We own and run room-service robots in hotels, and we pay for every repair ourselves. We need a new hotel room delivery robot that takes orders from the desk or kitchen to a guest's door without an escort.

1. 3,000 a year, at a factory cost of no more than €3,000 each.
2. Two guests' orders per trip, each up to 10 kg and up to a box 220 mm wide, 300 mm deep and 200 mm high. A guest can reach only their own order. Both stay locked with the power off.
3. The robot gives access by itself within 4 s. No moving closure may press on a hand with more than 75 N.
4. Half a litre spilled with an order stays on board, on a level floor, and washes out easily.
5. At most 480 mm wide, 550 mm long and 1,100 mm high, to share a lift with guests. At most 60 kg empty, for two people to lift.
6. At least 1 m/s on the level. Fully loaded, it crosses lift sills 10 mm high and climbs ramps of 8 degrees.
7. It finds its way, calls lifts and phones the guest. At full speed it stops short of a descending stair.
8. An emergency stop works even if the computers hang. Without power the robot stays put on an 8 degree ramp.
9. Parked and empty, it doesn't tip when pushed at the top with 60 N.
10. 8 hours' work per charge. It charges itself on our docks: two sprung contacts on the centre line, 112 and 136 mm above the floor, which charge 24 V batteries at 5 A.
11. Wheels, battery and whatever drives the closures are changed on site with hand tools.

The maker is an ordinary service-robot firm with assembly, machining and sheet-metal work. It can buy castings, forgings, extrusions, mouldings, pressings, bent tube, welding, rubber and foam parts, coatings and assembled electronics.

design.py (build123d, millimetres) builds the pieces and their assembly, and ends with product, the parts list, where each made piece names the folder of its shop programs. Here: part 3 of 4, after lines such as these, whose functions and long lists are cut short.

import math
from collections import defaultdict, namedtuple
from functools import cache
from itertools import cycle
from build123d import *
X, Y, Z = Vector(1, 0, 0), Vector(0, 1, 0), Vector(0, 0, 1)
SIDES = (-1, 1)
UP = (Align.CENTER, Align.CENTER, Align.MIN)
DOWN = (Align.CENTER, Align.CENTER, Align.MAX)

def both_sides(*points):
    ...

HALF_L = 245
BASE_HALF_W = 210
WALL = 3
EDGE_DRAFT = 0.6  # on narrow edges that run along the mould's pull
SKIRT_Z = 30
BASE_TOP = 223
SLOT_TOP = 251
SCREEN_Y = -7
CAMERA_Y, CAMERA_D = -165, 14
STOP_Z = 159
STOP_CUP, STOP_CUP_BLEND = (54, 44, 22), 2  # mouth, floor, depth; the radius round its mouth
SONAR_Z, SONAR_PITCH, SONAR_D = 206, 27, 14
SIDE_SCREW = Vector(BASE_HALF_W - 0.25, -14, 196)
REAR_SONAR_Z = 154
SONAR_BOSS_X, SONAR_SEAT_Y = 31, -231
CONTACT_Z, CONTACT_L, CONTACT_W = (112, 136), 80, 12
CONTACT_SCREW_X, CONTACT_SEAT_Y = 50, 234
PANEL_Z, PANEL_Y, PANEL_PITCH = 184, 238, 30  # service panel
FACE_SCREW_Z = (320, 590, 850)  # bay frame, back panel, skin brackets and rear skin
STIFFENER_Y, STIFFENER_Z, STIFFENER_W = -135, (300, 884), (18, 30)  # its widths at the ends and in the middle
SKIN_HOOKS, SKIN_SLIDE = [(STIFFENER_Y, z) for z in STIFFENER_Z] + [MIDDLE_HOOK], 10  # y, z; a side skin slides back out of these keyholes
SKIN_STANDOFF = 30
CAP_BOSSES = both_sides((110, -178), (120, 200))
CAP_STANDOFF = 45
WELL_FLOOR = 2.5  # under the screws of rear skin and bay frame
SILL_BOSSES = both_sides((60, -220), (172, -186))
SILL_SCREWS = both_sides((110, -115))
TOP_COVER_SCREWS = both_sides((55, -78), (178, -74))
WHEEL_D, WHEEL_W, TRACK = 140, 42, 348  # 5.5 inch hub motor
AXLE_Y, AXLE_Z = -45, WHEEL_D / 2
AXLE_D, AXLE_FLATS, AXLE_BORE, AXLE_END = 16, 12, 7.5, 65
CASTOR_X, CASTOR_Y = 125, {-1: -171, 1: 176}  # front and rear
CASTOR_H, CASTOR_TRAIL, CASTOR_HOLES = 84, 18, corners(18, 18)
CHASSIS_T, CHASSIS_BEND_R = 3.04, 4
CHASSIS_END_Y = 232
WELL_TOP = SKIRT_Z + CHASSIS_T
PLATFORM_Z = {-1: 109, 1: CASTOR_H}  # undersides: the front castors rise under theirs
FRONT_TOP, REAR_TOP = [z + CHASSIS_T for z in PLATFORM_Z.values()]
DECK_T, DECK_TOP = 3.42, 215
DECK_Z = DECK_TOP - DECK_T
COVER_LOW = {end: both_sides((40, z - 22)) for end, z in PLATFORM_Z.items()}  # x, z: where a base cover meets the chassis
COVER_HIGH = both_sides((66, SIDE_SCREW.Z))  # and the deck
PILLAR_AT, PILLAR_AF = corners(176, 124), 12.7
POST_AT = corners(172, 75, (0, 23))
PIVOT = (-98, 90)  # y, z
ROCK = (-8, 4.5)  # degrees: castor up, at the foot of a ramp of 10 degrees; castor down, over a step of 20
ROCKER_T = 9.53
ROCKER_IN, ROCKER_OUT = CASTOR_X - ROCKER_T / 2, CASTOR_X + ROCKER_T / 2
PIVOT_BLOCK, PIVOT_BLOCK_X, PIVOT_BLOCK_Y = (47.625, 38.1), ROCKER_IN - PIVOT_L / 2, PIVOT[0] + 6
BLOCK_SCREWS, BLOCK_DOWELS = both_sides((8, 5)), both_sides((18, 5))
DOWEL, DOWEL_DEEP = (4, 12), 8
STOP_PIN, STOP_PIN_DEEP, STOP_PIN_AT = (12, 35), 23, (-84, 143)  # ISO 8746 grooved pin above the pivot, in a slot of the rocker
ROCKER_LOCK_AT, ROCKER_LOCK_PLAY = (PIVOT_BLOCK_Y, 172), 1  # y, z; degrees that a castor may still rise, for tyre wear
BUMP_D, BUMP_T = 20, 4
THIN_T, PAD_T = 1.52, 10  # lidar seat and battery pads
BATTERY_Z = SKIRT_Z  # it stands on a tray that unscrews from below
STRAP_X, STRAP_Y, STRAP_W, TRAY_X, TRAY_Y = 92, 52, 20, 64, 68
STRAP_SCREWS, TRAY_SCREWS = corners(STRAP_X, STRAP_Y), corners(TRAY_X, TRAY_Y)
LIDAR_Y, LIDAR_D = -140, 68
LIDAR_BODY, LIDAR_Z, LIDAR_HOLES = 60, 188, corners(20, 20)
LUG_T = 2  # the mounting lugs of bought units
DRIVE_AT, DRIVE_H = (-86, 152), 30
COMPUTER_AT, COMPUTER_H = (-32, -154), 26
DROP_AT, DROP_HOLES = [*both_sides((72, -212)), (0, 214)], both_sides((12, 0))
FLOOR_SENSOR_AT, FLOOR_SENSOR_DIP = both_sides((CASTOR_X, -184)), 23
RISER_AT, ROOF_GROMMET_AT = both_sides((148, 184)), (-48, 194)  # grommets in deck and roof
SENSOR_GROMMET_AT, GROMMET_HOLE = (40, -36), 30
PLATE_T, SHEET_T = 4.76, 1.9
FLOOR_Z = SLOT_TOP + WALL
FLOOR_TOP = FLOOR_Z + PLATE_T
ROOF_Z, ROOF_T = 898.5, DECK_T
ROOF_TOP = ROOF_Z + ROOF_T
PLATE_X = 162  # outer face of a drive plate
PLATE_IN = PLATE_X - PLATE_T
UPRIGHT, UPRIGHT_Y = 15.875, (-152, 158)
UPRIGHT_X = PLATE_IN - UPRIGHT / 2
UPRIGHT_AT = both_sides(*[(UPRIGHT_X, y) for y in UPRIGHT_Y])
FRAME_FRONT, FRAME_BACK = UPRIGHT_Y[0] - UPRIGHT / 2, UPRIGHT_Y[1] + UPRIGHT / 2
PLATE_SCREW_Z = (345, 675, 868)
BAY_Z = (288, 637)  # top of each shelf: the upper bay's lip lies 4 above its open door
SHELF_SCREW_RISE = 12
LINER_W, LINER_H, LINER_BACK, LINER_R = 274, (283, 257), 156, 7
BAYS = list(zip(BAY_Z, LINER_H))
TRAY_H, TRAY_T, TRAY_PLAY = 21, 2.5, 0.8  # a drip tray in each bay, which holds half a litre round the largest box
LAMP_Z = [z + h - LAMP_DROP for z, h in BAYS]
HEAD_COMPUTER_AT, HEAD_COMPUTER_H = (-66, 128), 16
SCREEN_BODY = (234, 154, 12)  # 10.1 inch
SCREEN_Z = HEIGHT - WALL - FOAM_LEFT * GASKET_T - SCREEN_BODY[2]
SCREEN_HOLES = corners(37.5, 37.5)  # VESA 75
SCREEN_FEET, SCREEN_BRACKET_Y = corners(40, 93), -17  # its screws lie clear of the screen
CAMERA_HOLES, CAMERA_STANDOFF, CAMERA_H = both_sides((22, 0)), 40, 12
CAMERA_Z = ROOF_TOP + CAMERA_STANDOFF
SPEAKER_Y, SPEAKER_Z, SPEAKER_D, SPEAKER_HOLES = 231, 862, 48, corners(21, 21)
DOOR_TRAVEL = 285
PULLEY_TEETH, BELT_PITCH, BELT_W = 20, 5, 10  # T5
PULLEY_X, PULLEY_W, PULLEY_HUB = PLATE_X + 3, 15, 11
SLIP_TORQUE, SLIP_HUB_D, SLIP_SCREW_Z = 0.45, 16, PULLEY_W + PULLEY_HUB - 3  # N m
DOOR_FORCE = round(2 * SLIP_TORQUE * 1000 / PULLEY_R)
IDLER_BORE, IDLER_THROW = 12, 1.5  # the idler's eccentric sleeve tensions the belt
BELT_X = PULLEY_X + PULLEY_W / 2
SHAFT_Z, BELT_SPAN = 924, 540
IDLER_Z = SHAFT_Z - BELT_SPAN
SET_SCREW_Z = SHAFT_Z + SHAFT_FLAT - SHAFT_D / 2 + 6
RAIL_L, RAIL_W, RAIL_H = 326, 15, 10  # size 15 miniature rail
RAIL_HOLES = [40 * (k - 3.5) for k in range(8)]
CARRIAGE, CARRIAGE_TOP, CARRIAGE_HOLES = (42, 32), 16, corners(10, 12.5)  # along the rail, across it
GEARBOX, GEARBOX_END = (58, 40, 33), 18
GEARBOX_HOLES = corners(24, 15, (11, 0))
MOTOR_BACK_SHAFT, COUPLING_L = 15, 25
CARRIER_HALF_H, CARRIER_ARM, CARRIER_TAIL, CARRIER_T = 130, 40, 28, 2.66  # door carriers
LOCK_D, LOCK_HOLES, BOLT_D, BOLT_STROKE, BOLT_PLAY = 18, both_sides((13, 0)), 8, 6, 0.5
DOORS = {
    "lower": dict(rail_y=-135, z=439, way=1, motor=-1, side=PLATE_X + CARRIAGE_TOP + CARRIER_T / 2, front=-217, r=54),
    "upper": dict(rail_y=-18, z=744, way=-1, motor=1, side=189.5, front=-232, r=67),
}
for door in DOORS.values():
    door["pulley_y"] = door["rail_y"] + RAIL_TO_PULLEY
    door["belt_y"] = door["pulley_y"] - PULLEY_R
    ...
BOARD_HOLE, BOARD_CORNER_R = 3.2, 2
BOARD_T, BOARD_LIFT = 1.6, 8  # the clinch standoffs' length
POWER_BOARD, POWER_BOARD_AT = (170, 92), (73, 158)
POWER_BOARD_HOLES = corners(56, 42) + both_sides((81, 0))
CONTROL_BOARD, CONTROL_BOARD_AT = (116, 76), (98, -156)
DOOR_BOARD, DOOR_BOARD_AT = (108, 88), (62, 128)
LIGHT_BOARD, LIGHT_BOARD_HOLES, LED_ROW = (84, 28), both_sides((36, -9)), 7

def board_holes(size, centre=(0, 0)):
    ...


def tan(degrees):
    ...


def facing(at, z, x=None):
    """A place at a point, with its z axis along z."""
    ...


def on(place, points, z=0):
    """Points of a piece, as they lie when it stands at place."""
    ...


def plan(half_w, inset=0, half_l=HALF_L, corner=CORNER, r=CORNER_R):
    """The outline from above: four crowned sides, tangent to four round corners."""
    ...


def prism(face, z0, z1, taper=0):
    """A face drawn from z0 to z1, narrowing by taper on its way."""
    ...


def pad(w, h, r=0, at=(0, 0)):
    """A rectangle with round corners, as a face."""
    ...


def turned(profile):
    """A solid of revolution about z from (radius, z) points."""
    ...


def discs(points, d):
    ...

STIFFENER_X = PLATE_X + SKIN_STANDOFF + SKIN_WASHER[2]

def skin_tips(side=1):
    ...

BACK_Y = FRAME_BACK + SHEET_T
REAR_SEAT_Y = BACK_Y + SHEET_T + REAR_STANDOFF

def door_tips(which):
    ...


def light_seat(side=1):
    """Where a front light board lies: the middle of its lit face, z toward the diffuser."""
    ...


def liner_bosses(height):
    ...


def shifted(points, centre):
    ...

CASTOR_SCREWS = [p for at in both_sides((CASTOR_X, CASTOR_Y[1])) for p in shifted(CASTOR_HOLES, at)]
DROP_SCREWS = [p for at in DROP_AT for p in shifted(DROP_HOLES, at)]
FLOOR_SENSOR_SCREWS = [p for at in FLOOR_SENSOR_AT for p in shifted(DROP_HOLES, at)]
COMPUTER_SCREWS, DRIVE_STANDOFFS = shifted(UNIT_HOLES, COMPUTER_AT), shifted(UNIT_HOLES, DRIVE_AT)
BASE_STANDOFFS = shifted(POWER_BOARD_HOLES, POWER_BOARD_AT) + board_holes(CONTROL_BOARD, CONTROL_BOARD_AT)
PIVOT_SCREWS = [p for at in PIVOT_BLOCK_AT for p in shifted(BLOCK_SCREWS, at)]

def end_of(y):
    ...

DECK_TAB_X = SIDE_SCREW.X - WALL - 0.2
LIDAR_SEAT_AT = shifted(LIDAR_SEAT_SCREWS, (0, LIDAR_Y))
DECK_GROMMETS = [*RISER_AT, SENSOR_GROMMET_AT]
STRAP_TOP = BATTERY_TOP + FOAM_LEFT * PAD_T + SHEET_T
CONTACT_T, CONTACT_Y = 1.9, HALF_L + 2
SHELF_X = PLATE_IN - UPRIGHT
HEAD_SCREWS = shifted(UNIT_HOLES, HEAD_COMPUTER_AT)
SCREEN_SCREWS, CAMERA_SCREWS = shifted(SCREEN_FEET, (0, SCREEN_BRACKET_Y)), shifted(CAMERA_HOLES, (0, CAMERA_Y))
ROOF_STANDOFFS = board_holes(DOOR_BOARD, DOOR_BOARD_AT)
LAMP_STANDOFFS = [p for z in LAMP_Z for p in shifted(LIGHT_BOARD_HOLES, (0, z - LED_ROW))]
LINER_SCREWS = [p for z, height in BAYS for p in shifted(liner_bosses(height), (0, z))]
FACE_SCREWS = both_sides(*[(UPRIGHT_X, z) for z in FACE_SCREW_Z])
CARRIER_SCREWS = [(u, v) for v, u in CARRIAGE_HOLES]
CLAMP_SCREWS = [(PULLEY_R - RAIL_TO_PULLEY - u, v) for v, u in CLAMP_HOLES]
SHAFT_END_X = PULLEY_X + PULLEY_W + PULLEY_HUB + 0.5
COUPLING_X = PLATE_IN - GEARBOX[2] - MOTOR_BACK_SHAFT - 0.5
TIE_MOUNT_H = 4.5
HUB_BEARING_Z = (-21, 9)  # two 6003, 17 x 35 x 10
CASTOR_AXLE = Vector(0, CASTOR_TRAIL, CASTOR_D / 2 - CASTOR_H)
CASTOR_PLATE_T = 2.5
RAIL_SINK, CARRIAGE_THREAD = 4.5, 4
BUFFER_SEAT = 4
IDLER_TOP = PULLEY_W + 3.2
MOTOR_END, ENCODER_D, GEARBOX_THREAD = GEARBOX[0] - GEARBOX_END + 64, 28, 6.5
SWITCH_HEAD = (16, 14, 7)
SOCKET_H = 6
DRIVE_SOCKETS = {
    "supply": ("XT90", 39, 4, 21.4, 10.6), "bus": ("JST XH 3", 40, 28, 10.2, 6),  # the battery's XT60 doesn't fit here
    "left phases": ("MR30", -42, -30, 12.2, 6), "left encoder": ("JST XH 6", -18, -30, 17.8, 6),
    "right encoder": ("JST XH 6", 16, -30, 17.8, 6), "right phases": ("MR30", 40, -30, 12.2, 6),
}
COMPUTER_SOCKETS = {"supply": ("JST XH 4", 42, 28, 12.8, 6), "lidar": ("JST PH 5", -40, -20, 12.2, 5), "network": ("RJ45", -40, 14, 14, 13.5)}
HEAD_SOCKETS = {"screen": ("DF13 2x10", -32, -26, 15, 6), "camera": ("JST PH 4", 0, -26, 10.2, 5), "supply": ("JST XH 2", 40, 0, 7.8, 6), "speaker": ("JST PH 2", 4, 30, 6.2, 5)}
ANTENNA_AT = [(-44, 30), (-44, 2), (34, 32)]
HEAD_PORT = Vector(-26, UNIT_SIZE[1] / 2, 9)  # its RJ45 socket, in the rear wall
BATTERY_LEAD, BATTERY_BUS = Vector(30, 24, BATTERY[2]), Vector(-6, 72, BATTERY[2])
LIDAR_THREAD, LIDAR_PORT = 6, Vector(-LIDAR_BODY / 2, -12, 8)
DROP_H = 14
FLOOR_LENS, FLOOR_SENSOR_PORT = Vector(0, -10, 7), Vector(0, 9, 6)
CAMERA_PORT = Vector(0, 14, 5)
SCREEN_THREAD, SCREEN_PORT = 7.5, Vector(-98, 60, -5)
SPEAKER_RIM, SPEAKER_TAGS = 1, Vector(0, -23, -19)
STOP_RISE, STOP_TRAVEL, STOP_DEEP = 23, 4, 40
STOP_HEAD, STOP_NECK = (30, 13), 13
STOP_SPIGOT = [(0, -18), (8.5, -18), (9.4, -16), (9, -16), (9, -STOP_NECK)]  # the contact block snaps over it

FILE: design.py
def make_stop_button_head():
    r, foot = STOP_HEAD[0] / 2, STOP_RISE - STOP_HEAD[1]
    with BuildPart() as head:
        add(turned([(0, -2), (9, -2), (9, foot), (r, foot, 1.5), (r, STOP_RISE, 5), (0, STOP_RISE)]))
        with BuildSketch(Plane.XY.offset(STOP_RISE)):  # twist to release
            for start in (0, 120, 240):
                SlotArc(Edge.make_circle(7.5, start_angle=start, end_angle=start + 80), 1.2)
        extrude(amount=-0.6, mode=Mode.SUBTRACT)
    return head.part


def make_stop_button_contacts():
    with BuildPart() as contacts:
        add(prism(pad(29, 29, 2), -19, -STOP_NECK))
        add(turned([*STOP_SPIGOT, (0, -STOP_NECK)]), mode=Mode.SUBTRACT)
        with Locations((0, 0, -19)), GridLocations(0, 10, 1, 2):
            Box(34, 9.7, STOP_DEEP - 19, align=DOWN)
    return contacts.part


BUTTON_TRAVEL, BUTTON_DEEP = 2.5, 28


def make_push_button_body():
    with BuildPart() as body:
        add(turned([(0, 6 - BUTTON_DEEP), (7, 6 - BUTTON_DEEP), (7, -15), (8, -15), (8, 0), (9, 0), (9, 1.2), (8.2, 2), (6.1, 2), (6.1, -3 - BUTTON_TRAVEL), (0, -3 - BUTTON_TRAVEL)]))
        with Locations([(s * 4, 0, -BUTTON_DEEP) for s in SIDES]):
            Box(0.5, 2.8, 7, align=UP)
    return body.part


def make_push_button_cap():
    return turned([(0, -3), (6, -3), (6, 2.3, 0.4), (0, 2.3)])


DEBUG_DEEP = 16


def make_debug_socket():  # M8, three ways
    with BuildPart() as socket:
        add(turned([(0, -DEBUG_DEEP), (3.4, -DEBUG_DEEP), (3.4, -10), (4, -10), (4, 0), (5.5, 0), (5.5, 4), (3.5, 4), (3.5, 2), (0, 2)]))
        with Locations((0, 0, 2)), PolarLocations(1.8, 3):
            Hole(0.5, 4)
    return socket.part


# ================================================================ nets of the boards' sockets, from pin 1
LINK_PINS = ("+12V", "GND", "CANH", "CANL", "STOP_A", "STOP_B", "LIGHT", "RELEASE_SENSE", "TX", "RX")
RELAY_PINS = ("RUN_A", "RUN_B", "BRAKE_COIL", "CHARGE_COIL", "VMID_SENSE", "VMOT_SENSE", "CHARGE_SENSE", "+5V", "REAR_TRIG", "REAR_ECHO", "DROP_REAR")
BRAKE_PINS = ("BRAKE", "GND")
RISER_PINS = ("+12V", "VDOOR", "CANH", "GND", "GND", "CANL")
BUS_PINS = ("CANH", "CANL", "GND")
COMPUTER_PINS = ("+12V", "GND", "CANH", "CANL")
LIGHT_PINS = ("+12V_AUX", "LIGHT")
SONAR_PINS = ("+5V", "TRIG", "ECHO", "GND")
FRONT_PINS = (*LIGHT_PINS, "+12V_AUX", "STOP_A", "+12V_AUX", "STOP_B", *SONAR_PINS, *LIGHT_PINS)
REAR_PINS = (*LIGHT_PINS, "VRELEASE", "RELEASE", "TX", "RX", "GND", "POWER_A", "POWER_B", *LIGHT_PINS)
REAR_SONAR_PINS = ("+5V", "REAR_TRIG", "REAR_ECHO", "GND")
FLOOR_PINS = ("+5V", "FLOOR_LEFT", "GND", "+5V", "FLOOR_RIGHT", "GND")


def fused(pins, branch):
    """As they are named on the power board, where pin 1 has a fuse of its own."""
    return f"{pins[0]}_{branch}", *pins[1:]


def drop_pins(side):
    return "+5V", f"DROP_{side.upper()}", "GND"


def motor_pins(door):
    name = door.upper()
    return f"{name}_M1", f"{name}_M2", "+5V", "GND", f"{name}_A", f"{name}_B"


def switch_pins(door):
    return [net for end in ("LOW", "HIGH") for net in ("+12V_AUX", f"{door.upper()}_{end}", "GND")] + ["VLOCK", f"{door.upper()}_LOCK"]


# ================================================================ circuit boards
def bare_board(size, holes):
    with BuildPart() as board:
        with BuildSketch():
            RectangleRounded(*size, BOARD_CORNER_R)
            add(discs(holes, BOARD_HOLE), mode=Mode.SUBTRACT)
        extrude(amount=BOARD_T)
    return board.part


def make_power_board():
    return bare_board(POWER_BOARD, POWER_BOARD_HOLES)


def make_control_board():
    return bare_board(CONTROL_BOARD, board_holes(CONTROL_BOARD))


def make_door_board():
    return bare_board(DOOR_BOARD, board_holes(DOOR_BOARD))


def make_light_board():
    return bare_board(LIGHT_BOARD, LIGHT_BOARD_HOLES)


# ================================================================ where each copy goes, in the order of assembly
AT, BODIES, JOINS, TIES = defaultdict(list), defaultdict(list, frame=[]), [], {}
JOINTS, STOPS, COUPLES, DRIVES, WHEELS = [], [], [], [], []
SIDE_NAME, END_NAME = {-1: "left", 1: "right"}, {-1: "front", 1: "rear"}


def xyz(v):
    return [round(c, 3) + 0.0 for c in Vector(v)]


def level(points, z):
    return [(x, y, z) for x, y in points]


def standing(points, z):
    return [Pos(x, y, z) for x, y in points]


def on_platforms(points, rise=0):
    """Points so far above the underside of the platform that they lie on."""
    return [(x, y, PLATFORM_Z[end_of(y)] + rise) for x, y in points]

def new_copy(piece, place, body):
    AT[piece].append(place)
    name = f"{piece}-{len(AT[piece])}"
    BODIES[body].append(name)
    return name


def joint(name, kind, parent, at, axis, **more):
    """Each body bears the name of the joint that moves it."""
    JOINTS.append({"name": name, "type": kind, "on": parent, "moves": name, "at": xyz(at), "axis": xyz(axis), **more})


class Bench:
    """The steps in which the robot, or a group that is built aside, goes together."""

    def __init__(self, name, body="frame"):
        self.name, self.body, self.steps = name, body, []

    def step(self, copies, way, travel, then=None, **more):
        """then: a second move, which takes the copies on to the outside."""
        moves = {"path": [xyz(way * travel), xyz(then)]} if then else {"from": xyz(way), "travel": travel} if way else {}
        self.steps.append({"put": copies, **moves, **more})
        return copies

    def put(self, piece, places=Pos(), way=None, travel=40, body=None, join=None, **more):
        """join: the kind of join, and the copies that it ties these to, in turn."""
        copies = [new_copy(piece, at, body or self.body) for at in ([places] if isinstance(places, Location) else places)]
        if join:
            JOINS.extend([copy, host, join[0]] for copy, host in zip(copies, cycle(join[1])))
        return self.step(copies, way, travel, **more)

    def fit(self, piece, points, way, travel=20, **more):
        """Screws, nuts and the like, which come along their own axis."""
        return self.put(piece, [facing(p, way) for p in points], way, travel, **more)

    def unit(self, parts, way=None, travel=40, **more):
        """A bought unit, as its parts: piece, place, body."""
        return self.step([new_copy(*part) for part in parts], way, travel, **more)

    def tie_mounts(self, host, way, along, points):
        places = [facing(p, way, along) for p in points.values()]
        TIES.update(zip(points, zip(self.put("Tie mount", places, way, 15, join=("glue", host)), map(Plane, places))))

    def take(self, group, way, travel, then=None):
        self.steps.append({"group": group.name, "steps": group.steps})
        self.step(["@" + group.name], way, travel, then)


def fit_castor(bench, s, end):
    at, name = Pos(s * CASTOR_X, CASTOR_Y[end], CASTOR_H), f"{SIDE_NAME[s]} {END_NAME[end]} castor"
    swivel, roll = f"{name} swivel", f"{name} wheel"
    parts = bench.unit([("Castor mount", at, bench.body), ("Castor fork", at, swivel), ("Castor wheel", at * facing(CASTOR_AXLE, X), roll)], -Z)
    for hole in CASTOR_HOLES:  # from below; the castor is swivelled out of the key's way
        bench.fit("Screw M5x8", on(at, [hole], -CASTOR_PLATE_T), -Z, 8.5, then=Vector(hole[0] / 2, 0, -4))
    joint(swivel, "hinge", bench.body, at.position, Z)
    joint(roll, "hinge", swivel, at.position + CASTOR_AXLE, X)
    WHEELS.append([roll, parts[2]])


def fit_lock(bench, piece, name, at, screw, travel):
    back = -Plane(at).z_dir
    parts = bench.unit([(piece, at, bench.body), (f"{piece} bolt", at, name)], back, travel)
    bench.fit(screw, on(at, LOCK_HOLES, -LUG_T), back)
    joint(name, "slide", bench.body, at.position, back, range=[0, BOLT_STROKE])
    STOPS.append({"joint": name, "at": BOLT_STROKE, "between": parts})
    DRIVES.append({"joint": name, "by": parts, "rated": 1, "peak": 2, "speed": 200})


line = Bench("robot")

# ---------------------------------------------------------------- chassis and rear castors
chassis = line.put("Chassis", Pos(0, 0, SKIRT_Z))
line.put("Clinch standoff", map(Pos, on_platforms(BASE_STANDOFFS + DRIVE_STANDOFFS)), -Z, 15, join=("press", chassis))
line.fit("Clinch nut M5", level(CASTOR_SCREWS, REAR_TOP), Z, join=("press", chassis))
line.fit("Clinch nut M4", level(TRAY_SCREWS, WELL_TOP), Z, join=("press", chassis))
line.fit("Clinch nut M4", level(STRAP_SCREWS, SKIRT_Z) + on_platforms(COMPUTER_SCREWS), -Z, join=("press", chassis))
line.fit("Clinch nut M4", [(x, CHASSIS_END_Y - CHASSIS_T, z) for x, z in COVER_LOW[1]], -Y, join=("press", chassis))
for s in SIDES:
    fit_castor(line, s, 1)
line.tie_mounts(chassis, Z, X, {"drop": (0, DROP_AT[0][1], FRONT_TOP)})
for end, piece in ((-1, "Front pillar"), (1, "Pillar")):
    line.put(piece, [Pos(p) for p in on_platforms(PILLAR_AT, CHASSIS_T) if end_of(p[1]) == end], Z)
line.fit("Screw M6x12", on_platforms(PILLAR_AT), -Z)
line.put("Battery tray", Pos(0, 0, BATTERY_Z - SHEET_T), -Z)
line.fit("Screw M4x8", level(TRAY_SCREWS, BATTERY_Z - SHEET_T), -Z)

# ---------------------------------------------------------------- rockers, each with a drive wheel and a front castor
for s, side in SIDE_NAME.items():
    swing, wheel, lock = f"{side} suspension", f"{side} wheel", f"{side} rocker lock"
    block_at, hub = Pos(s * PIVOT_BLOCK_X, PIVOT_BLOCK_Y, WELL_TOP), facing((s * TRACK / 2, AXLE_Y, AXLE_Z), s * X)
    joint(swing, "hinge", "frame", (s * PIVOT_BLOCK_X, *PIVOT), X, range=list(ROCK), after={lock: BOLT_STROKE})  # it leaves 0 only where the floor is uneven
    joint(wheel, "hinge", swing, hub.position, X)

    arm = Bench(f"{side} rocker", swing)
    rocker = arm.put("Rocker", Plane.YZ.offset(s * CASTOR_X - ROCKER_T / 2).location)
    arm.put("Castor pad", Pos(s * CASTOR_X, CASTOR_Y[-1], CASTOR_H), -Z, join=("weld", rocker))
    fit_castor(arm, s, -1)

    module = Bench(f"{side} wheel module")
    pivot_block = module.put("Pivot block", block_at)
    module.put("Dowel", map(Pos, on(block_at, BLOCK_DOWELS, DOWEL_DEEP - DOWEL[1])), -Z, join=("press", pivot_block))
    for way in SIDES:
        module.fit("Pivot bush", [(s * PIVOT_BLOCK_X + way * PIVOT_BLOCK[0] / 2, *PIVOT)], way * X, join=("press", pivot_block))
    group = Bench(f"{side} rocker stop")
    pin = group.put("Stop pin", facing((s * (PIVOT_BLOCK_X + PIVOT_BLOCK[0] / 2 - STOP_PIN_DEEP), *STOP_PIN_AT), s * X), join=("press", pivot_block))
    for x in (CASTOR_X, CASTOR_X - BUMP_T):
        bump = group.put("Bump washer", facing((s * x, *STOP_PIN_AT), s * X), -s * X, join=("press", pin))
    module.take(group, s * X, 40)
    module.take(arm, s * X, 60)
    module.fit("Pivot screw", [(s * ROCKER_IN, *PIVOT)], -s * X, 80, body=swing)
    module.fit("Thin nut M12", [(s * ROCKER_OUT, *PIVOT)], s * X, body=swing)
    motor = module.unit([("Hub stator", hub, swing), ("Hub rotor", hub, wheel), ("Tyre", hub, wheel)]
                        + [(piece, hub, swing) for piece in ("Hub axle", "Hub windings", "Hub encoder", "Hub brake")]
                        + [(piece, hub, wheel) for piece in ("Hub magnets", "Hub cover", "Hub brake disc")]
                        + [(f"Hub bearing {part} ring", hub * Pos(0, 0, z), body) for z in HUB_BEARING_Z for part, body in (("inner", swing), ("outer", wheel))], s * X, 50)
    module.fit("Axle nut", [(s * ROCKER_IN, AXLE_Y, AXLE_Z)], -s * X, body=swing)
    fit_lock(module, "Rocker lock", lock, facing((s * (PIVOT_BLOCK_X - PIVOT_BLOCK[0] / 2), *ROCKER_LOCK_AT), s * X), "Cap screw M3x10", 60)
    line.take(module, Z, 4.3, then=s * X * 150)
    line.fit("Screw M6x16", on(block_at, BLOCK_SCREWS, -CHASSIS_T), -Z)

    STOPS += [{"joint": swing, "at": at, "between": rocker + bump} for at in ROCK]
    DRIVES.append({"joint": wheel, "by": motor[:2], "rated": 5, "peak": 12, "speed": 819, "brake": True})
    WHEELS.insert(0, [wheel, motor[2]])

# ---------------------------------------------------------------- battery and electronics
line.put("Battery", Pos(0, 0, BATTERY_Z), Z, 190)
for end, name in END_NAME.items():
    group, at = Bench(f"{name} strap"), facing((0, end * STRAP_Y, STRAP_TOP), -Z, Y)
    strap = group.put("Battery strap", at)
    group.put("Battery pad", at * Pos(0, 0, SHEET_T), -Z, join=("glue", strap))
    line.take(group, Z, 190)
line.fit("Screw M4x8", level(STRAP_SCREWS, WELL_TOP + SHEET_T), Z)
line.put("Servo drive", map(Pos, on_platforms([DRIVE_AT], BOARD_LIFT)), Z)
line.fit("Screw M3x6", on_platforms(DRIVE_STANDOFFS, BOARD_LIFT + LUG_T), Z)
line.put("Navigation computer", Pos(*COMPUTER_AT, FRONT_TOP), Z)
line.fit("Screw M4x8", level(COMPUTER_SCREWS, FRONT_TOP + LUG_T), Z)
line.put("Drop sensor", map(Pos, on_platforms(DROP_AT, CHASSIS_T)), Z)
line.fit("Screw M3x6", on_platforms(DROP_SCREWS, CHASSIS_T + LUG_T), Z)
line.put("Power board", map(Pos, on_platforms([POWER_BOARD_AT], BOARD_LIFT)), Z)
line.put("Control board", map(Pos, on_platforms([CONTROL_BOARD_AT], BOARD_LIFT)), Z)
line.fit("Screw M3x6", on_platforms(BASE_STANDOFFS, BOARD_LIFT + BOARD_T), Z)

# ---------------------------------------------------------------- deck and lidar
group = Bench("deck")
deck = group.put("Deck", Pos(0, 0, DECK_Z))
group.fit("Clinch nut M4", level(TOP_COVER_SCREWS, DECK_Z), -Z, join=("press", deck))
group.fit("Clinch nut M4", level(LIDAR_SEAT_AT, DECK_TOP), Z, join=("press", deck))
for s in SIDES:
    group.fit("Clinch nut M4", [(s * (DECK_TAB_X - DECK_T), SIDE_SCREW.Y, SIDE_SCREW.Z)], -s * X, join=("press", deck))
group.fit("Clinch nut M4", [(x, CHASSIS_END_Y - DECK_T, z) for x, z in COVER_HIGH], -Y, join=("press", deck))
group.fit("Grommet", level(DECK_GROMMETS, DECK_TOP), Z, join=("snap", deck))
group.put("Post", standing(POST_AT, DECK_TOP), Z)
group.fit("Screw M6x12", level(POST_AT, DECK_Z), -Z)
group.put("Lidar seat", Pos(0, LIDAR_Y, LIDAR_Z - THIN_T), -Z)
group.fit("Screw M4x8", level(LIDAR_SEAT_AT, DECK_Z - THIN_T), -Z)
group.put("Lidar", Pos(0, LIDAR_Y, LIDAR_Z), Z)
group.fit("Screw M3x6", level(shifted(LIDAR_HOLES, (0, LIDAR_Y)), LIDAR_Z - THIN_T), -Z)
group.tie_mounts(deck, -Z, Y, {name: (x, y, DECK_Z) for name, x, y in (
    ("link 1", 128, 112), ("link 2", 134, 20), ("link 3", 136, -72), ("network 1", -134, -62), ("network 2", -134, 75),
    ("left wheel", -78, 15), ("right wheel", 78, 15), ("left drive", -92, 68))})
group.tie_mounts(deck, -Z, Y, {f"{side} lock {n}": (s * 11, y, DECK_Z) for s, side in SIDE_NAME.items() for n, y in enumerate((-25, 45), 1)})
group.tie_mounts(deck, -Z, -X, {"right drive": (-4, 84, DECK_Z)})
line.take(group, Z, 60)
line.fit("Screw M6x12", level(PILLAR_AT, DECK_TOP), Z)
line.fit("Screw M6x16", level(PIVOT_SCREWS, DECK_TOP), Z)
line.put("Base top cover", way=Z)
line.fit("Screw M4x14", level(TOP_COVER_SCREWS, BASE_TOP), Z)

# ---------------------------------------------------------------- body frame
floor = Bench("floor")
floor_plate = floor.put("Floor plate", Pos(0, 0, FLOOR_Z))
floor.put("Floor sensor", standing(FLOOR_SENSOR_AT, FLOOR_TOP), Z)
floor.fit("Screw M3x6", level(FLOOR_SENSOR_SCREWS, FLOOR_TOP + LUG_T), Z)
floor.tie_mounts(floor_plate, Z, X, {"floor 1": (-70, -103, FLOOR_TOP)})
floor.tie_mounts(floor_plate, Z, Y, {"floor 2": (SENSOR_GROMMET_AT[0], -94, FLOOR_TOP)})

group = Bench("body frame")
group.put("Shelf", [Pos(0, 0, z - SHEET_T) for z in BAY_Z])  # in a jig
for s in SIDES:
    group.put("Upright", [Pos(s * UPRIGHT_X, y, FLOOR_TOP) for y in UPRIGHT_Y], s * X)
    group.fit("Screw M4x10", [(s * (SHELF_X - SHEET_T), y, z + SHELF_SCREW_RISE) for y in UPRIGHT_Y for z in BAY_Z], -s * X)
group.take(floor, -Z, 40)
group.fit("Screw M6x16", level(UPRIGHT_AT, FLOOR_Z), -Z)
group.put("Sill", way=-Z)
group.fit("Screw M4x8", level(SILL_SCREWS, SLOT_TOP), -Z)
group.put("Sill top", way=Z, travel=18, then=-100 * Y)
group.fit("Tapping screw 3.9x19", level(SILL_BOSSES, SLOT_TOP), -Z)
line.take(group, Z, 40)
line.fit("Screw M6x16", level(POST_AT, FLOOR_TOP), Z)

group = Bench("roof")
roof = group.put("Roof", Pos(0, 0, ROOF_Z))
group.put("Clinch standoff", standing(ROOF_STANDOFFS, ROOF_Z), -Z, 15, join=("press", roof))
group.fit("Clinch nut M4", level(HEAD_SCREWS + SCREEN_SCREWS, ROOF_Z), -Z, join=("press", roof))
group.fit("Grommet", [(*ROOF_GROMMET_AT, ROOF_TOP)], Z, join=("snap", roof))
group.fit("Camera standoff", level(CAMERA_SCREWS, ROOF_TOP), Z)
group.fit("Cap screw M3x10", level(CAMERA_SCREWS, ROOF_Z), -Z)
group.tie_mounts(roof, Z, Y, {name: (x, y, ROOF_TOP) for name, x, y in (
    ("camera 1", -64, -105), ("camera 2", -64, -30), ("camera 3", -64, 40), ("motor lead", -86, 36), ("upper roof 1", 75, 8), ("upper roof 2", 75, 48))})
group.tie_mounts(roof, Z, X, {"lower roof": (-85, 77, ROOF_TOP)})
line.take(group, Z, 80)
line.fit("Screw M6x16", level(UPRIGHT_AT, ROOF_TOP), Z)

RISER_TIE_Y, RISER_TIE_Z = 143, range(305, 900, 145)
SWITCH_TIES = {"lower": [(-30, 470), (-30, 580), (-30, 690), (-20, 800), (52, 880)], "upper": [(-6, 485), (-6, 605), (-6, 725), (-6, 860)]}
plates = {}
for (s, side), which in zip(SIDE_NAME.items(), DOORS):
    group = Bench(f"{side} drive plate")
    plates[s] = group.put("Drive plate", Plane.YZ.offset(min(s * PLATE_X, s * PLATE_IN)).location)
    group.fit("Clinch nut M5", [(s * PLATE_IN, door["pulley_y"] + IDLER_THROW, IDLER_Z) for door in DOORS.values()], -s * X, join=("press", plates[s]))
    group.tie_mounts(plates[s], s * X, Z, {f"{side} riser {n}": (s * PLATE_X, RISER_TIE_Y, z) for n, z in enumerate(RISER_TIE_Z, 1)})
    group.tie_mounts(plates[s], -s * X, Z, {f"{which} {n}": (s * PLATE_IN, y, z) for n, (y, z) in enumerate(SWITCH_TIES[which], 1)})
    door = DOORS[which]
    fit_lock(group, "Door lock", f"{which} door lock", facing((s * PLATE_IN, door["pulley_y"], door["lock_z"]), s * X, door["way"] * Z), "Screw M3x6", 40)
    line.take(group, s * X, 40)
    line.fit("Screw M5x12", [(s * PLATE_X, y, z) for y in UPRIGHT_Y for z in PLATE_SCREW_Z], s * X)
line.put("Bay frame", way=-Y, travel=80)
line.fit("Screw M4x10", [(x, FRAME_FRONT - WELL_FLOOR, z) for x, z in FACE_SCREWS], -Y, 60)

# ---------------------------------------------------------------- doors and their drives
for which, door in DOORS.items():
    slide, shaft, m, y = f"{which} door", f"{which} door shaft", door["motor"], door["pulley_y"]
    motor_at = facing((m * PLATE_IN, y, SHAFT_Z), m * X)
    motor = line.unit([("Door motor", motor_at, "frame"), ("Door motor shaft", facing(motor_at.position, m * X, Z), shaft)], -m * X, 36, then=60 * Z)
    line.fit("Screw M4x10", on(motor_at, GEARBOX_HOLES, PLATE_T), m * X)
    line.put("Shaft coupling", facing((m * COUPLING_X, y, SHAFT_Z), X, Z), -m * X, body=shaft)
    line.put("Cross shaft", facing((-m * SHAFT_END_X, y, SHAFT_Z), m * X, Z), -m * X, 290, body=shaft)
    line.fit("Set screw M4x6", [(m * COUPLING_X + s * COUPLING_L / 4, y, SET_SCREW_Z) for s in SIDES], Z, body=shaft)
    bearing_at = facing((-m * PLATE_X, y, SHAFT_Z), m * X)
    rings = line.unit([("Shaft bearing outer ring", bearing_at, "frame"), ("Shaft bearing inner ring", bearing_at, shaft)], -m * X)
    JOINS.append([rings[0], plates[-m][0], "press"])
    line.put("End switch", [facing((m * PLATE_IN, y, z), m * X) for z in door["switch_z"]], -m * X)
    line.fit("Thin nut M8", [(m * PLATE_X, y, z) for z in door["switch_z"]], m * X)
    joint(slide, "slide", "frame", (0, door["rail_y"], door["z"]), door["way"] * Z, range=[0, DOOR_TRAVEL], after={f"{slide} lock": BOLT_STROKE})
    joint(shaft, "hinge", "frame", motor_at.position, X)
    DRIVES.append({"joint": slide, "by": motor, "rated": 50, "peak": DOOR_FORCE, "speed": 100, "brake": True})

    wheels = {}
    for s, side in SIDE_NAME.items():
        idler, idler_at = f"{which} door {side} idler", facing((s * PULLEY_X, y, IDLER_Z), s * X, Z)
        rail_at = facing((s * PLATE_X, door["rail_y"], door["rail_z"]), s * X, Z)
        pulley_at, sleeve_at = facing((s * PULLEY_X, y, SHAFT_Z), s * X, Z), facing(idler_at.position, s * X, Y)
        pulley = line.unit([("Drive pulley", pulley_at, shaft), ("Slip hub", pulley_at, shaft)], s * X)
        line.fit("Set screw M4x6", [(s * (PULLEY_X + SLIP_SCREW_Z), y, SET_SCREW_Z)], Z, body=shaft)
        wheels[s] = pulley[0], line.unit([("Idler pulley", idler_at, idler), ("Idler sleeve", sleeve_at, "frame")], s * X)[0], idler
        line.fit("Screw M5x30", on(sleeve_at, [(IDLER_THROW, 0)], IDLER_TOP), s * X, 40)
        joint(idler, "hinge", "frame", idler_at.position, X)
        line.put("Door rail", rail_at, s * X)
        line.fit("Cap screw M3x10", on(rail_at, [(u, 0) for u in RAIL_HOLES], RAIL_H - RAIL_SINK), s * X)
        carriage = line.put("Door carriage", Pos(0, 0, door["z"] - door["rail_z"]) * rail_at, -door["way"] * Z, 45, body=slide)
        buffers = line.fit("Door buffer", [(s * PLATE_X, door["rail_y"], z) for z in door["buffer_z"][::door["way"]]], s * X)
        line.fit("Cap screw M3x10", [(s * (PLATE_X + BUFFER_SEAT), door["rail_y"], z) for z in door["buffer_z"]], s * X)
        STOPS += [{"joint": slide, "at": at, "between": [carriage[0], buffer]} for at, buffer in zip((0, DOOR_TRAVEL), buffers)]

    for s, (pulley, idler_pulley, idler) in wheels.items():
        clamp = line.put("Belt clamp", facing((s * BELT_X, door["belt_y"], door["z"]), s * X, -s * Z), s * X, body=slide)
        belt = line.put("Door belt", facing((s * BELT_X, y, SHAFT_Z), X, -Z), in_place="threaded")
        COUPLES.append({"follows": idler, "drive": shaft, "between": [idler_pulley, pulley], "belt": belt[0]})
        COUPLES.append({"follows": shaft, "drive": slide, "ratio": -door["way"] * 360 / (PULLEY_TEETH * BELT_PITCH), "between": [clamp[0], pulley], "belt": belt[0]})

    carriers_at = {s: facing((s * (PLATE_X + CARRIAGE_TOP), door["rail_y"], door["z"]), s * X, -Y) for s in SIDES}
    group = Bench(slide, slide)
    panel = group.put(f"{which.title()} door")
    group.fit("Insert M3", door_tips(which), Y, join=("press", panel))
    group.put(f"{which.title()} door carrier", carriers_at.values(), Y, 80)
    group.fit("Screw M3x6", [Vector(tip) + Y * CARRIER_T for tip in door_tips(which)], Y)
    line.take(group, -Y, 300)
    for s in SIDES:
        line.fit("Screw M3x6", on(carriers_at[s], CARRIER_SCREWS, CARRIER_T), s * X, body=slide)
        line.fit("Tapping screw 2.9x9.5", on(carriers_at[s], CLAMP_SCREWS, CARRIER_T), s * X, body=slide)  # the slip hub lets each belt find its place

# ---------------------------------------------------------------- head
SCREEN_AT, HEAD_AT = Pos(0, SCREEN_Y, SCREEN_Z), Pos(*HEAD_COMPUTER_AT, ROOF_TOP)
line.put("Door board", Pos(*DOOR_BOARD_AT, ROOF_Z + BOARD_LIFT), Z)
line.fit("Screw M3x6", level(ROOF_STANDOFFS, ROOF_Z + BOARD_LIFT + BOARD_T), Z)
line.put("Head computer", HEAD_AT, Z)
line.fit("Screw M4x8", level(HEAD_SCREWS, ROOF_TOP + LUG_T), Z)
line.fit("Antenna", on(HEAD_AT, ANTENNA_AT, HEAD_COMPUTER_H), Z)
camera = line.put("Top camera", Pos(0, CAMERA_Y, CAMERA_Z), Z)
line.put("Camera gasket", Pos(0, CAMERA_Y, CAMERA_Z + CAMERA_H), Z, join=("glue", camera))
line.fit("Screw M3x6", level(CAMERA_SCREWS, CAMERA_Z + LUG_T), Z)

group = Bench("screen")
group.put("Screen bracket", facing((0, SCREEN_BRACKET_Y, SCREEN_Z), -Z))
screen = group.unit([("Touchscreen", SCREEN_AT, "frame"), ("Screen glass", SCREEN_AT, "frame")], Z)
group.fit("Screw M4x8", on(SCREEN_AT, SCREEN_HOLES, -SHEET_T), -Z)
group.put("Screen gasket", SCREEN_AT * Pos(0, 0, SCREEN_BODY[2]), Z, join=("glue", screen))
line.take(group, Z, 80)
line.fit("Screw M4x8", level(SCREEN_SCREWS, ROOF_TOP + SHEET_T), Z)

# ---------------------------------------------------------------- cap
group, tips = Bench("cap"), level(CAP_BOSSES, ROOF_TOP + CAP_STANDOFF)
cap = group.put("Cap")
group.fit("Insert M4", tips, -Z, join=("press", cap))
group.fit("Cap standoff", tips, -Z)
line.take(group, Z, 90)
line.fit("Screw M4x10", level(CAP_BOSSES, ROOF_Z), -Z)

# ---------------------------------------------------------------- bays and back panel
for which, piece, (z, height), lamp_z in zip(DOORS, ("Liner", "Upper liner"), BAYS, LAMP_Z):
    group = Bench(f"{which} bay")
    liner = group.put(piece, Pos(0, 0, z))
    group.fit("Insert M4", [(x, FRAME_BACK, z + h) for x, h in liner_bosses(height)], Y, join=("press", liner))
    group.put("Lamp lens", facing((0, LINER_BACK, lamp_z), Y, Z), Y, join=("glue", liner))
    group.put("Drip tray", Pos(0, 0, z + WALL), Z, TRAY_H + 2, join=("rests", liner), then=-400 * Y)  # it lifts out to be washed
    line.take(group, Y, 460)

LAMP_Y = FRAME_BACK + BOARD_LIFT + BOARD_T
group = Bench("back")
back = group.put("Back panel", Plane.XZ.offset(-BACK_Y).location)
group.put("Clinch standoff", [facing((x, FRAME_BACK, z), Y) for x, z in LAMP_STANDOFFS], -Y, 15, join=("press", back))
group.put("Light board", [facing((0, LAMP_Y, z - LED_ROW), -Y) for z in LAMP_Z], Y)
group.fit("Screw M3x6", [(x, LAMP_Y, z) for x, z in LAMP_STANDOFFS], Y)
group.tie_mounts(back, Y, -Z, {f"lamp {n}": (-55, BACK_Y, z) for n, z in enumerate((870, 750, 630, 510), 1)})
line.take(group, Y, 100)
line.fit("Screw M4x8", [(x, BACK_Y, z) for x, z in LINER_SCREWS], Y)

# ---------------------------------------------------------------- side skins, which bare the door drives
for s, side in SIDE_NAME.items():
    group, tips = Bench(f"{side} side"), skin_tips(s)
    hooks, feet = [Vector(s * (PLATE_X + SKIN_STANDOFF), y, z) for y, z in SKIN_HOOKS], tips[len(SKIN_HOOKS):]
    skin = group.put(f"{side.title()} side skin")
    group.fit("Insert M4", tips, -s * X, join=("press", skin))
    group.put("Skin stiffener", Pos(0, STIFFENER_Y) * Plane.YZ.offset(s * (STIFFENER_X + PLATE_T / 2) - PLATE_T / 2).location, -s * X, join=("glue", skin))
    group.fit("Skin washer", tips[:len(STIFFENER_Z)], -s * X)
    group.fit("Skin standoff", hooks, -s * X)
    group.fit("Skin hook", [tip - s * X * SKIN_STANDOFF for tip in hooks], -s * X)
    group.put("Skin bracket", [facing((s * UPRIGHT_X, BACK_Y + SHEET_T, z), -Y, s * X) for z in FACE_SCREW_Z], -s * X)
    group.fit("Screw M4x8", [tip - s * X * SHEET_T for tip in feet], -s * X, 60)
    line.take(group, Y, SKIN_SLIDE, then=s * X * 80)
line.fit("Rear standoff", [(x, BACK_Y + SHEET_T, z) for x, z in FACE_SCREWS], Y)

# ---------------------------------------------------------------- rear skin
SPEAKER_AT = facing((0, SPEAKER_Y, SPEAKER_Z), Y, Z)
group = Bench("rear")
group.put("Rear skin")
group.put("Speaker", SPEAKER_AT, -Y)
group.fit("Tapping screw 2.9x9.5", on(SPEAKER_AT, SPEAKER_HOLES), -Y, 45)
line.take(group, Y, 90)
line.fit("Screw M4x10", [(x, REAR_SEAT_Y + WELL_FLOOR, z) for x, z in FACE_SCREWS], Y, 40)


# ---------------------------------------------------------------- base covers
def on_cover(group, end, name, x, z):
    """A tie mount inside the crowned face of a base cover."""
    crown = plan(BASE_HALF_W, WALL + 0.05).edges().sort_by(Axis.Y)[0]
    inward = Vector(-x, -end * math.sqrt(crown.radius ** 2 - x * x)) / crown.radius
    group.tie_mounts(group.shell, inward, None, {name: Vector(0, -end * crown.arc_center.Y, z) - inward * crown.radius})


COVER_TIES = {-1: [("front hub", 70, 130), ("front left", -70, 122)], 1: [("rear hub", 62, 155), ("rear left", -62, 155), ("charge", 96, 120)]}
covers = {}
for end, name in END_NAME.items():
    group, turn = covers.setdefault(end, Bench(f"{name} cover")), Rot(0, 0, 90 + 90 * end)
    group.shell = group.put(f"{name.title()} cover", turn)
    for tie in COVER_TIES[end]:
        on_cover(group, end, *tie)
    for s, side in SIDE_NAME.items():
        board_at = turn * light_seat(s) * Pos(0, 0, -BOARD_T)
        inward = -Plane(board_at).z_dir
        group.put(f"{side.title()} diffuser", turn, inward, 20, join=("glue", group.shell))
        group.put("Light board", board_at, inward, 20)
        group.fit("Tapping screw 2.9x9.5", on(board_at, LIGHT_BOARD_HOLES), inward)

SONAR_AT = {end: facing((0, -end * SONAR_SEAT_Y, z), end * Y) for end, z in zip(END_NAME, (SONAR_Z, REAR_SONAR_Z))}
for end, group in covers.items():
    group.fit("Insert M3", on(SONAR_AT[end], both_sides((SONAR_BOSS_X, 0))), -end * Y, join=("press", group.shell))
    group.put("Ultrasonic sensor", SONAR_AT[end], -end * Y)
    group.fit("Screw M3x6", on(SONAR_AT[end], both_sides((SONAR_BOSS_X, 0)), -LUG_T), -end * Y)

STOP_AT = facing((0, STOP_CUP[2] - HALF_L, STOP_Z), -Y)
group = covers[-1]
button = group.unit([("Stop button body", STOP_AT, "frame"), ("Stop button head", STOP_AT, "stop button")], -Y, 50)
group.fit("Stop button nut", [STOP_AT.position + Y * WALL], Y)
group.put("Stop button contacts", STOP_AT, Y, 20, join=("snap", button))
joint("stop button", "slide", "frame", STOP_AT.position, Y, range=[0, STOP_TRAVEL], holds_by=button)
STOPS.append({"joint": "stop button", "at": STOP_TRAVEL, "between": button})

CONTACT_SCREWS = both_sides(*[(CONTACT_SCREW_X, z) for z in CONTACT_Z])
group = covers[1]
group.fit("Insert M4", [(x, CONTACT_SEAT_Y, z) for x, z in CONTACT_SCREWS], -Y, join=("press", group.shell))
group.put("Charging contact", [facing((0, CONTACT_Y, z), -Y, Z) for z in CONTACT_Z], -Y)
contact_screws = group.fit("Screw M4x8", [(x, CONTACT_SEAT_Y - CONTACT_T, z) for x, z in CONTACT_SCREWS], -Y)
# The power button latches. The release button springs back: the brakes are lifted only while a hand holds it in.
for s, piece, name, latches in ((1, "Push button", "power button", True), (-1, "Release button", "release button", False)):
    at = facing((s * PANEL_PITCH, PANEL_Y, PANEL_Z), Y)
    button = group.unit([(f"{piece} body", at, "frame"), (f"{piece} cap", at, name)], Y)
    group.fit("Push button nut", [at.position - Y * WALL], -Y, 30)
    joint(name, "slide", "frame", at.position, -Y, range=[0, BUTTON_TRAVEL], holds_by=button if latches else "hand")
    STOPS.append({"joint": name, "at": BUTTON_TRAVEL, "between": button})
group.fit("Debug socket", [(0, PANEL_Y, PANEL_Z)], Y, 30)
group.fit("Thin nut M8", [(0, PANEL_Y - WALL, PANEL_Z)], -Y)

line.take(covers[-1], Vector(0, -1, -tan(EDGE_DRAFT)), 250)  # along its drafted rim
for s in SIDES:
    line.fit("Screw M4x10", [(s * SIDE_SCREW.X, SIDE_SCREW.Y, SIDE_SCREW.Z)], s * X)
line.take(covers[1], Vector(0, 1, -tan(EDGE_DRAFT)), 250)  # it bares the battery's plug and fuse
line.fit("Screw M4x10", [(x, CHASSIS_END_Y + WELL_FLOOR, z) for x, z in COVER_LOW[1] + COVER_HIGH], Y, 30)


# ================================================================ wiring
def socket(board, number):
    return {"board": board if "-" in board else f"{board} board-1", "ref": f"J{number}"}


def terminal(copy, by, at, out, row=None, **more):
    return {"on": copy, "by": by, "at": xyz(at), "out": xyz(out), **({"row": xyz(row)} if row else {}), **more}


def case_socket(copy, sockets, height):
    """The ends on top of a cased unit, by name."""
    return {name: terminal(f"{copy}-1", plug, on(AT[copy][0], [(x, y)], height + SOCKET_H)[0], Z, X) for name, (plug, x, y, _, _) in sockets.items()}


def colour(net):
    known = {"GND": "black", "CANH": "yellow", "CANL": "green", "VDOOR": "orange", "LIGHT": "blue"}
    return known.get(net, "red" if net[0] in "+V" or net in ("BAT", "CHARGE") else "white")


def wires(nets, a, b, size, amps, first=1):
    """From a's pins, counted from first, to b's."""
    return [[net, f"{a}.{first + k}", f"{b}.{k + 1}", f"{size} {colour(net)}", amps] for k, net in enumerate(nets)]


def from_fuse(pins, branch):
    return f"{fused(pins, branch)[0]}>{pins[0]}", *pins[1:]


HARNESSES = []


def harness(name, after, ends, runs, across=0, tied_after=None, **cores):
    """across: the bundle's diameter in its ties, which are the runs' other names."""
    holds = {}
    for tie in {stop for run in runs for stop in (run["via"] if isinstance(run, dict) else run) if isinstance(stop, str) and stop not in ends}:
        copy, seat = TIES[tie]
        holds[tie] = {"tie": copy, "at": xyz(seat.origin + seat.z_dir * (TIE_MOUNT_H + across / 2)), "along": xyz(seat.x_dir), **({"after": tied_after} if tied_after else {})}
    HARNESSES.append({"name": name, "after": after, "ends": ends, "holds": dict(sorted(holds.items())), "runs": runs, **cores})

def tied(name, first, last):
    """A run along numbered ties, with a little slack between them."""
    run = [f"{name} {first}"]
    for n in range(first + 1, last + 1):
        run += [math.ceil(1.03 * (TIES[f"{name} {n}"][1].origin - TIES[run[-1]][1].origin).length), f"{name} {n}"]
    return run


def covered(cover, *via):
    return {"via": list(via), "cover": cover}


DRIVE = case_socket("Servo drive", DRIVE_SOCKETS, DRIVE_H)
COMPUTER = case_socket("Navigation computer", COMPUTER_SOCKETS, COMPUTER_H)
HEAD = case_socket("Head computer", HEAD_SOCKETS, HEAD_COMPUTER_H)
BASE_OPEN, HEAD_OPEN = "@deck", "Top camera-1"

harness("Battery lead", "Power board-1", {"pack": terminal("Battery-1", "lead", BATTERY_LEAD + Z * BATTERY_Z, Z, X), "board": socket("Power", 1) | {"after": "@front cover"}},
        [["pack", 165, [30, 52, 184], [32, 104, 170], "board"]], wires=wires(("GND", "BAT"), "pack", "board", "AWG12 silicone", 15))
harness("Battery bus", "Power board-1", {"pack": terminal("Battery-1", "lead", BATTERY_BUS + Z * BATTERY_Z, Z, X), "board": socket("Power", 11)},
        [covered("twisted", "pack", 125, [-6, 92, 174], [-4, 134, 140], "board")], wires=wires(BUS_PINS[:2], "pack", "board", "AWG26", 0.05))
harness("Drive supply", "Power board-1", {"board": socket("Power", 2), "drive": DRIVE["supply"]},
        [["board", 165, [16, 186, 176], [-26, 166, 184], "drive"]], wires=wires(("GND", "VMOT"), "board", "drive", "AWG12 silicone", 12.5))
harness("Drive bus", "Power board-1", {"board": socket("Power", 6), "drive": DRIVE["bus"]},
        [covered("twisted", "board", 130, [8, 168, 146], [-28, 176, 158], "drive")], wires=wires(BUS_PINS, "board", "drive", "AWG24", 0.05))
harness("Computer lead", "Control board-1", {"board": socket("Control", 2), "computer": COMPUTER["supply"]},
        [covered("twisted", "board", 100, [36, -146, 168], "computer")], wires=wires(COMPUTER_PINS, "board", "computer", "AWG22", 1))
harness("Link", BASE_OPEN, {"power": socket("Power", 4), "control": socket("Control", 1), "relays": socket("Power", 8), "outputs": socket("Control", 6)},
        [["power", 140, [118, 160, 176], "link 1"], ["relays", 135, [146, 146, 176], "link 1"], covered("twisted", *tied("link", 1, 3)),
         ["link 3", 120, [138, -116, 196], [130, -128, 166], "control"], ["link 3", 130, [148, -134, 182], "outputs"]], 7,
        wires=wires(from_fuse(LINK_PINS, "BASE"), "power", "control", "AWG22", 1.6) + wires(RELAY_PINS, "relays", "outputs", "AWG26", 0.1))
harness("Lidar lead", BASE_OPEN, {"lidar": terminal("Lidar-1", "JST PH 5", AT["Lidar"][0].position + LIDAR_PORT, -X, Y), "computer": COMPUTER["lidar"]},
        [["lidar", 85, [-64, -166, 188], "computer"]], wires=wires(("+5V", "GND", "TX", "RX", "MOTOR"), "lidar", "computer", "AWG26", 0.4))

ANY_BRAKE_SOCKET = {"keyed": "all four sockets of brakes and rocker locks carry the same nets"}
for n, (s, side) in enumerate(SIDE_NAME.items(), 1):
    harness(f"{side.title()} wheel lead", BASE_OPEN,
            {"motor": terminal(f"Hub axle-{n}", "lead", (s * (TRACK / 2 - AXLE_END), AXLE_Y, AXLE_Z), -s * X), "phases": DRIVE[f"{side} phases"], "encoder": DRIVE[f"{side} encoder"],
             "brake": socket("Power", 11 + n) | ANY_BRAKE_SOCKET},
            [covered("sleeve", "motor", 218, [s * 86, -32, 78], [s * 76, -16, 120], [s * 84, -26, 172], f"{side} wheel", 58 if s < 0 else 130, f"{side} drive"),
             [f"{side} drive", 105, "phases"], covered("twisted", f"{side} drive", 120, "encoder"), [f"{side} drive", 190 if s < 0 else 140, "brake"]], 7,
            wires=wires(("U", "V", "W"), "motor", "phases", "AWG18 silicone", 6) + wires(("+5V", "GND", "A", "B", "Z", "PWM"), "motor", "encoder", "AWG26 flex", 0.05, 4)
            + wires(BRAKE_PINS, "motor", "brake", "AWG26 flex", 0.35, 10))
    harness(f"{side.title()} rocker lock lead", BASE_OPEN,
            {"lock": terminal(f"Rocker lock-{n}", "lead", AT["Rocker lock"][n - 1].position + Vector(-s * 5, 0, LOCK_D / 2), Z), "board": socket("Power", 13 + n) | ANY_BRAKE_SOCKET},
            [["lock", 112, [s * 52, -86, 201], [s * 22, -62, 203], *tied(f"{side} lock", 1, 2), 150, [s * 14, 92, 184], [s * 10, 124, 146], "board"]], 2,
            wires=wires(BRAKE_PINS, "lock", "board", "AWG26", 0.17))

DROP_WAYS = {"left": ("Control", 4, [85, [-50, -212, 134], "drop", 85, [42, -204, 136]]), "right": ("Control", 5, [72, [93, -201, 144]]), "rear": ("Power", 10, [55, [0, 207, 120]])}
for n, (name, (board, number, way)) in enumerate(DROP_WAYS.items(), 1):
    harness(f"{name.title()} drop sensor lead", "Control board-1",
            {"sensor": terminal(f"Drop sensor-{n}", "lead", AT["Drop sensor"][n - 1].position + Z * DROP_H, Z), "board": socket(board, number)},
            [["sensor", *way, "board"]], 2, wires=wires(drop_pins(name), "sensor", "board", "AWG26", 0.02))
harness("Floor sensor lead", "@body frame",
        {"board": socket("Control", 7), **{side: terminal(f"Floor sensor-{n}", "lead", AT["Floor sensor"][n - 1].position + FLOOR_SENSOR_PORT, Y) for n, side in enumerate(SIDE_NAME.values(), 1)}},
        [["left", 110, [-118, -135, 263], "floor 1", 125, [20, -114, 264], "floor 2"], ["right", 135, [100, -140, 263], [55, -125, 263], "floor 2"],
         covered("sleeve", "floor 2", 255, [*SENSOR_GROMMET_AT, DECK_TOP + 15], [40, -48, 192], [42, -105, 182], "board")], 3,
        wires=wires(FLOOR_PINS[:3], "board", "left", "AWG26", 0.03) + wires(FLOOR_PINS[3:], "board", "right", "AWG26", 0.03, 4))

harness("Riser", HEAD_OPEN, {"power": socket("Power", 5), "door": socket("Door", 1)},
        [covered("twisted", "power", 228, [*RISER_AT[1], DECK_TOP], [166, 172, 264], *tied("right riser", 1, 5),
                 150, [168, 168, 915], [145, 180, 938], [112, 170, 946], "door")], 5.2,
        wires=wires(from_fuse(RISER_PINS, "RISER"), "power", "door", "AWG20", 1.6))
harness("Network", HEAD_OPEN, {"base": COMPUTER["network"], "head": terminal("Head computer-1", "RJ45", HEAD_AT.position + HEAD_PORT, Y, X)},
        [["base", 130, [-84, -134, 198], [-124, -108, 200], *tied("network", 1, 2), 260, [-136, 145, 182], [-146, 178, 186], [*RISER_AT[0], DECK_TOP], [-166, 172, 264],
          *tied("left riser", 1, 5), 180, [-168, 170, 916], [-150, 210, 920], [-118, 224, 914], "head"]], 4.5,
        cables=[{"kind": "Cat6", "d": 4.5, "from": "base", "to": "head", "amps": 0.1}])

SWITCH_WAYS = {"lower": [120, "lower 5", 110, [-144, 60, 916], "lower roof", 150, [20, 76, 934]],
               "upper": [150, [146, -8, 912], [105, -20, 914], *tied("upper roof", 1, 2), 65, [88, 74, 930]]}
LOCK_WAYS = {"lower": [140, [-150, -42, 510], "lower 2"], "upper": [38, "upper 3"]}
MOTOR_WAYS = {"lower": [65, [-100, 8, 916], "motor lead", 150, [-40, 72, 925], [10, 80, 940]], "upper": [90, [92, 118, 938]]}
for n, (which, door) in enumerate(DOORS.items()):
    m, y = door["motor"], door["pulley_y"]
    ends = {end: terminal(f"End switch-{2 * n + k}", "lead", (m * (PLATE_IN - SWITCH_HEAD[2] / 2), y - m * SWITCH_HEAD[0] / 2, z), -m * Y)
            for k, (end, z) in enumerate(zip(("low", "high"), door["switch_z"]), 1)}
    ends["lock"] = terminal(f"Door lock-{n + 1}", "lead", (m * (PLATE_IN - 6), y - m * LOCK_D / 2, door["lock_z"]), -m * Y)
    motor_ends = {"motor": terminal(f"Door motor-{n + 1}", "lead", (m * (PLATE_IN - GEARBOX[2] / 2 - ENCODER_D / 2), y + MOTOR_END - 6, SHAFT_Z), -m * X), "board": socket("Door", 4 + 2 * n)}
    pins = switch_pins(which)
    harness(f"{which.title()} door switches", HEAD_OPEN, {**ends, "board": socket("Door", 5 + 2 * n)},
            [["low", 85 if m < 0 else 65, *tied(which, 1, 4)], ["high", 105, f"{which} 4"], ["lock", *LOCK_WAYS[which]], [f"{which} 4", *SWITCH_WAYS[which], "board"]], 3.4,
            wires=wires(pins[:3], "board", "low", "AWG26", 0.02) + wires(pins[3:6], "board", "high", "AWG26", 0.02, 4) + wires(pins[6:], "board", "lock", "AWG26", 0.33, 7))
    harness(f"{which.title()} door motor lead", HEAD_OPEN, motor_ends, [["motor", *MOTOR_WAYS[which], "board"]], 4.6,
            wires=wires(motor_pins(which), "board", "motor", "AWG22", 1.2))

harness("Head supply", HEAD_OPEN, {"board": socket("Door", 2), "computer": HEAD["supply"]},
        [["board", 70, [-4, 133, 942], "computer"]], wires=wires(("+12V_HEAD", "GND"), "board", "computer", "AWG22", 0.8))
harness("Camera lead", HEAD_OPEN, {"camera": terminal("Top camera-1", "lead", AT["Top camera"][0].position + CAMERA_PORT, Y), "computer": HEAD["camera"]},
        [["camera", 100, [-25, -138, 930], *tied("camera", 1, 3), 95, [-66, 84, 938], "computer"]], 3,
        cables=[{"kind": "USB cable", "d": 3, "from": "camera", "to": "computer", "amps": 0.2}])
harness("Screen lead", "@screen", {"screen": terminal("Touchscreen-1", "DF13 2x10", SCREEN_AT.position + SCREEN_PORT, Y, X), "computer": HEAD["screen"]},
        [covered("twisted", "screen", 70, [-98, 90, 950], "computer")],
        wires=wires(("+5V", "+5V", "GND", "GND", *[f"{pair}{pole}" for pair in ("D0", "D1", "D2", "D3", "CLK", "TOUCH") for pole in "PN"], "BACKLIGHT", "DIM"), "screen", "computer", "AWG30", 0.3))
harness("Bay lamps", "@screen", {"board": socket("Door", 3), "lower": socket("Light board-1", 1), "upper": socket("Light board-2", 1)},
        [["board", 150, [0, 182, 934], [*ROOF_GROMMET_AT, ROOF_TOP + 6], *tied("lamp", 1, 4), 105, [-28, 176, 468], "lower"], ["lamp 1", 140, [-28, 178, 792], "upper"]], 2.4, "@back",
        wires=wires(LIGHT_PINS, "board", "lower", "AWG26", 0.04) + wires(LIGHT_PINS, "board", "upper", "AWG26", 0.04, 3))
harness("Speaker lead", "@screen", {"computer": HEAD["speaker"] | {"keyed": "red housing"}, "speaker": terminal("Speaker-1", "spade 2.8", (SPEAKER_AT * Pos(SPEAKER_TAGS)).position, -X, Z, pitch=6)},
        [covered("twisted", "computer", 200, [-56, 178, 940], [-52, 198, ROOF_Z], [-80, 205, 850], "speaker")], wires=wires(("SPKP", "SPKN"), "computer", "speaker", "AWG24", 0.8))

# Each base cover has a loop of lead that lets it stand 200 off while it is plugged.
channels = {name: STOP_AT.position + Y * (STOP_DEEP - 8) + Z * z for name, z in (("stop a", 5), ("stop b", -5))}
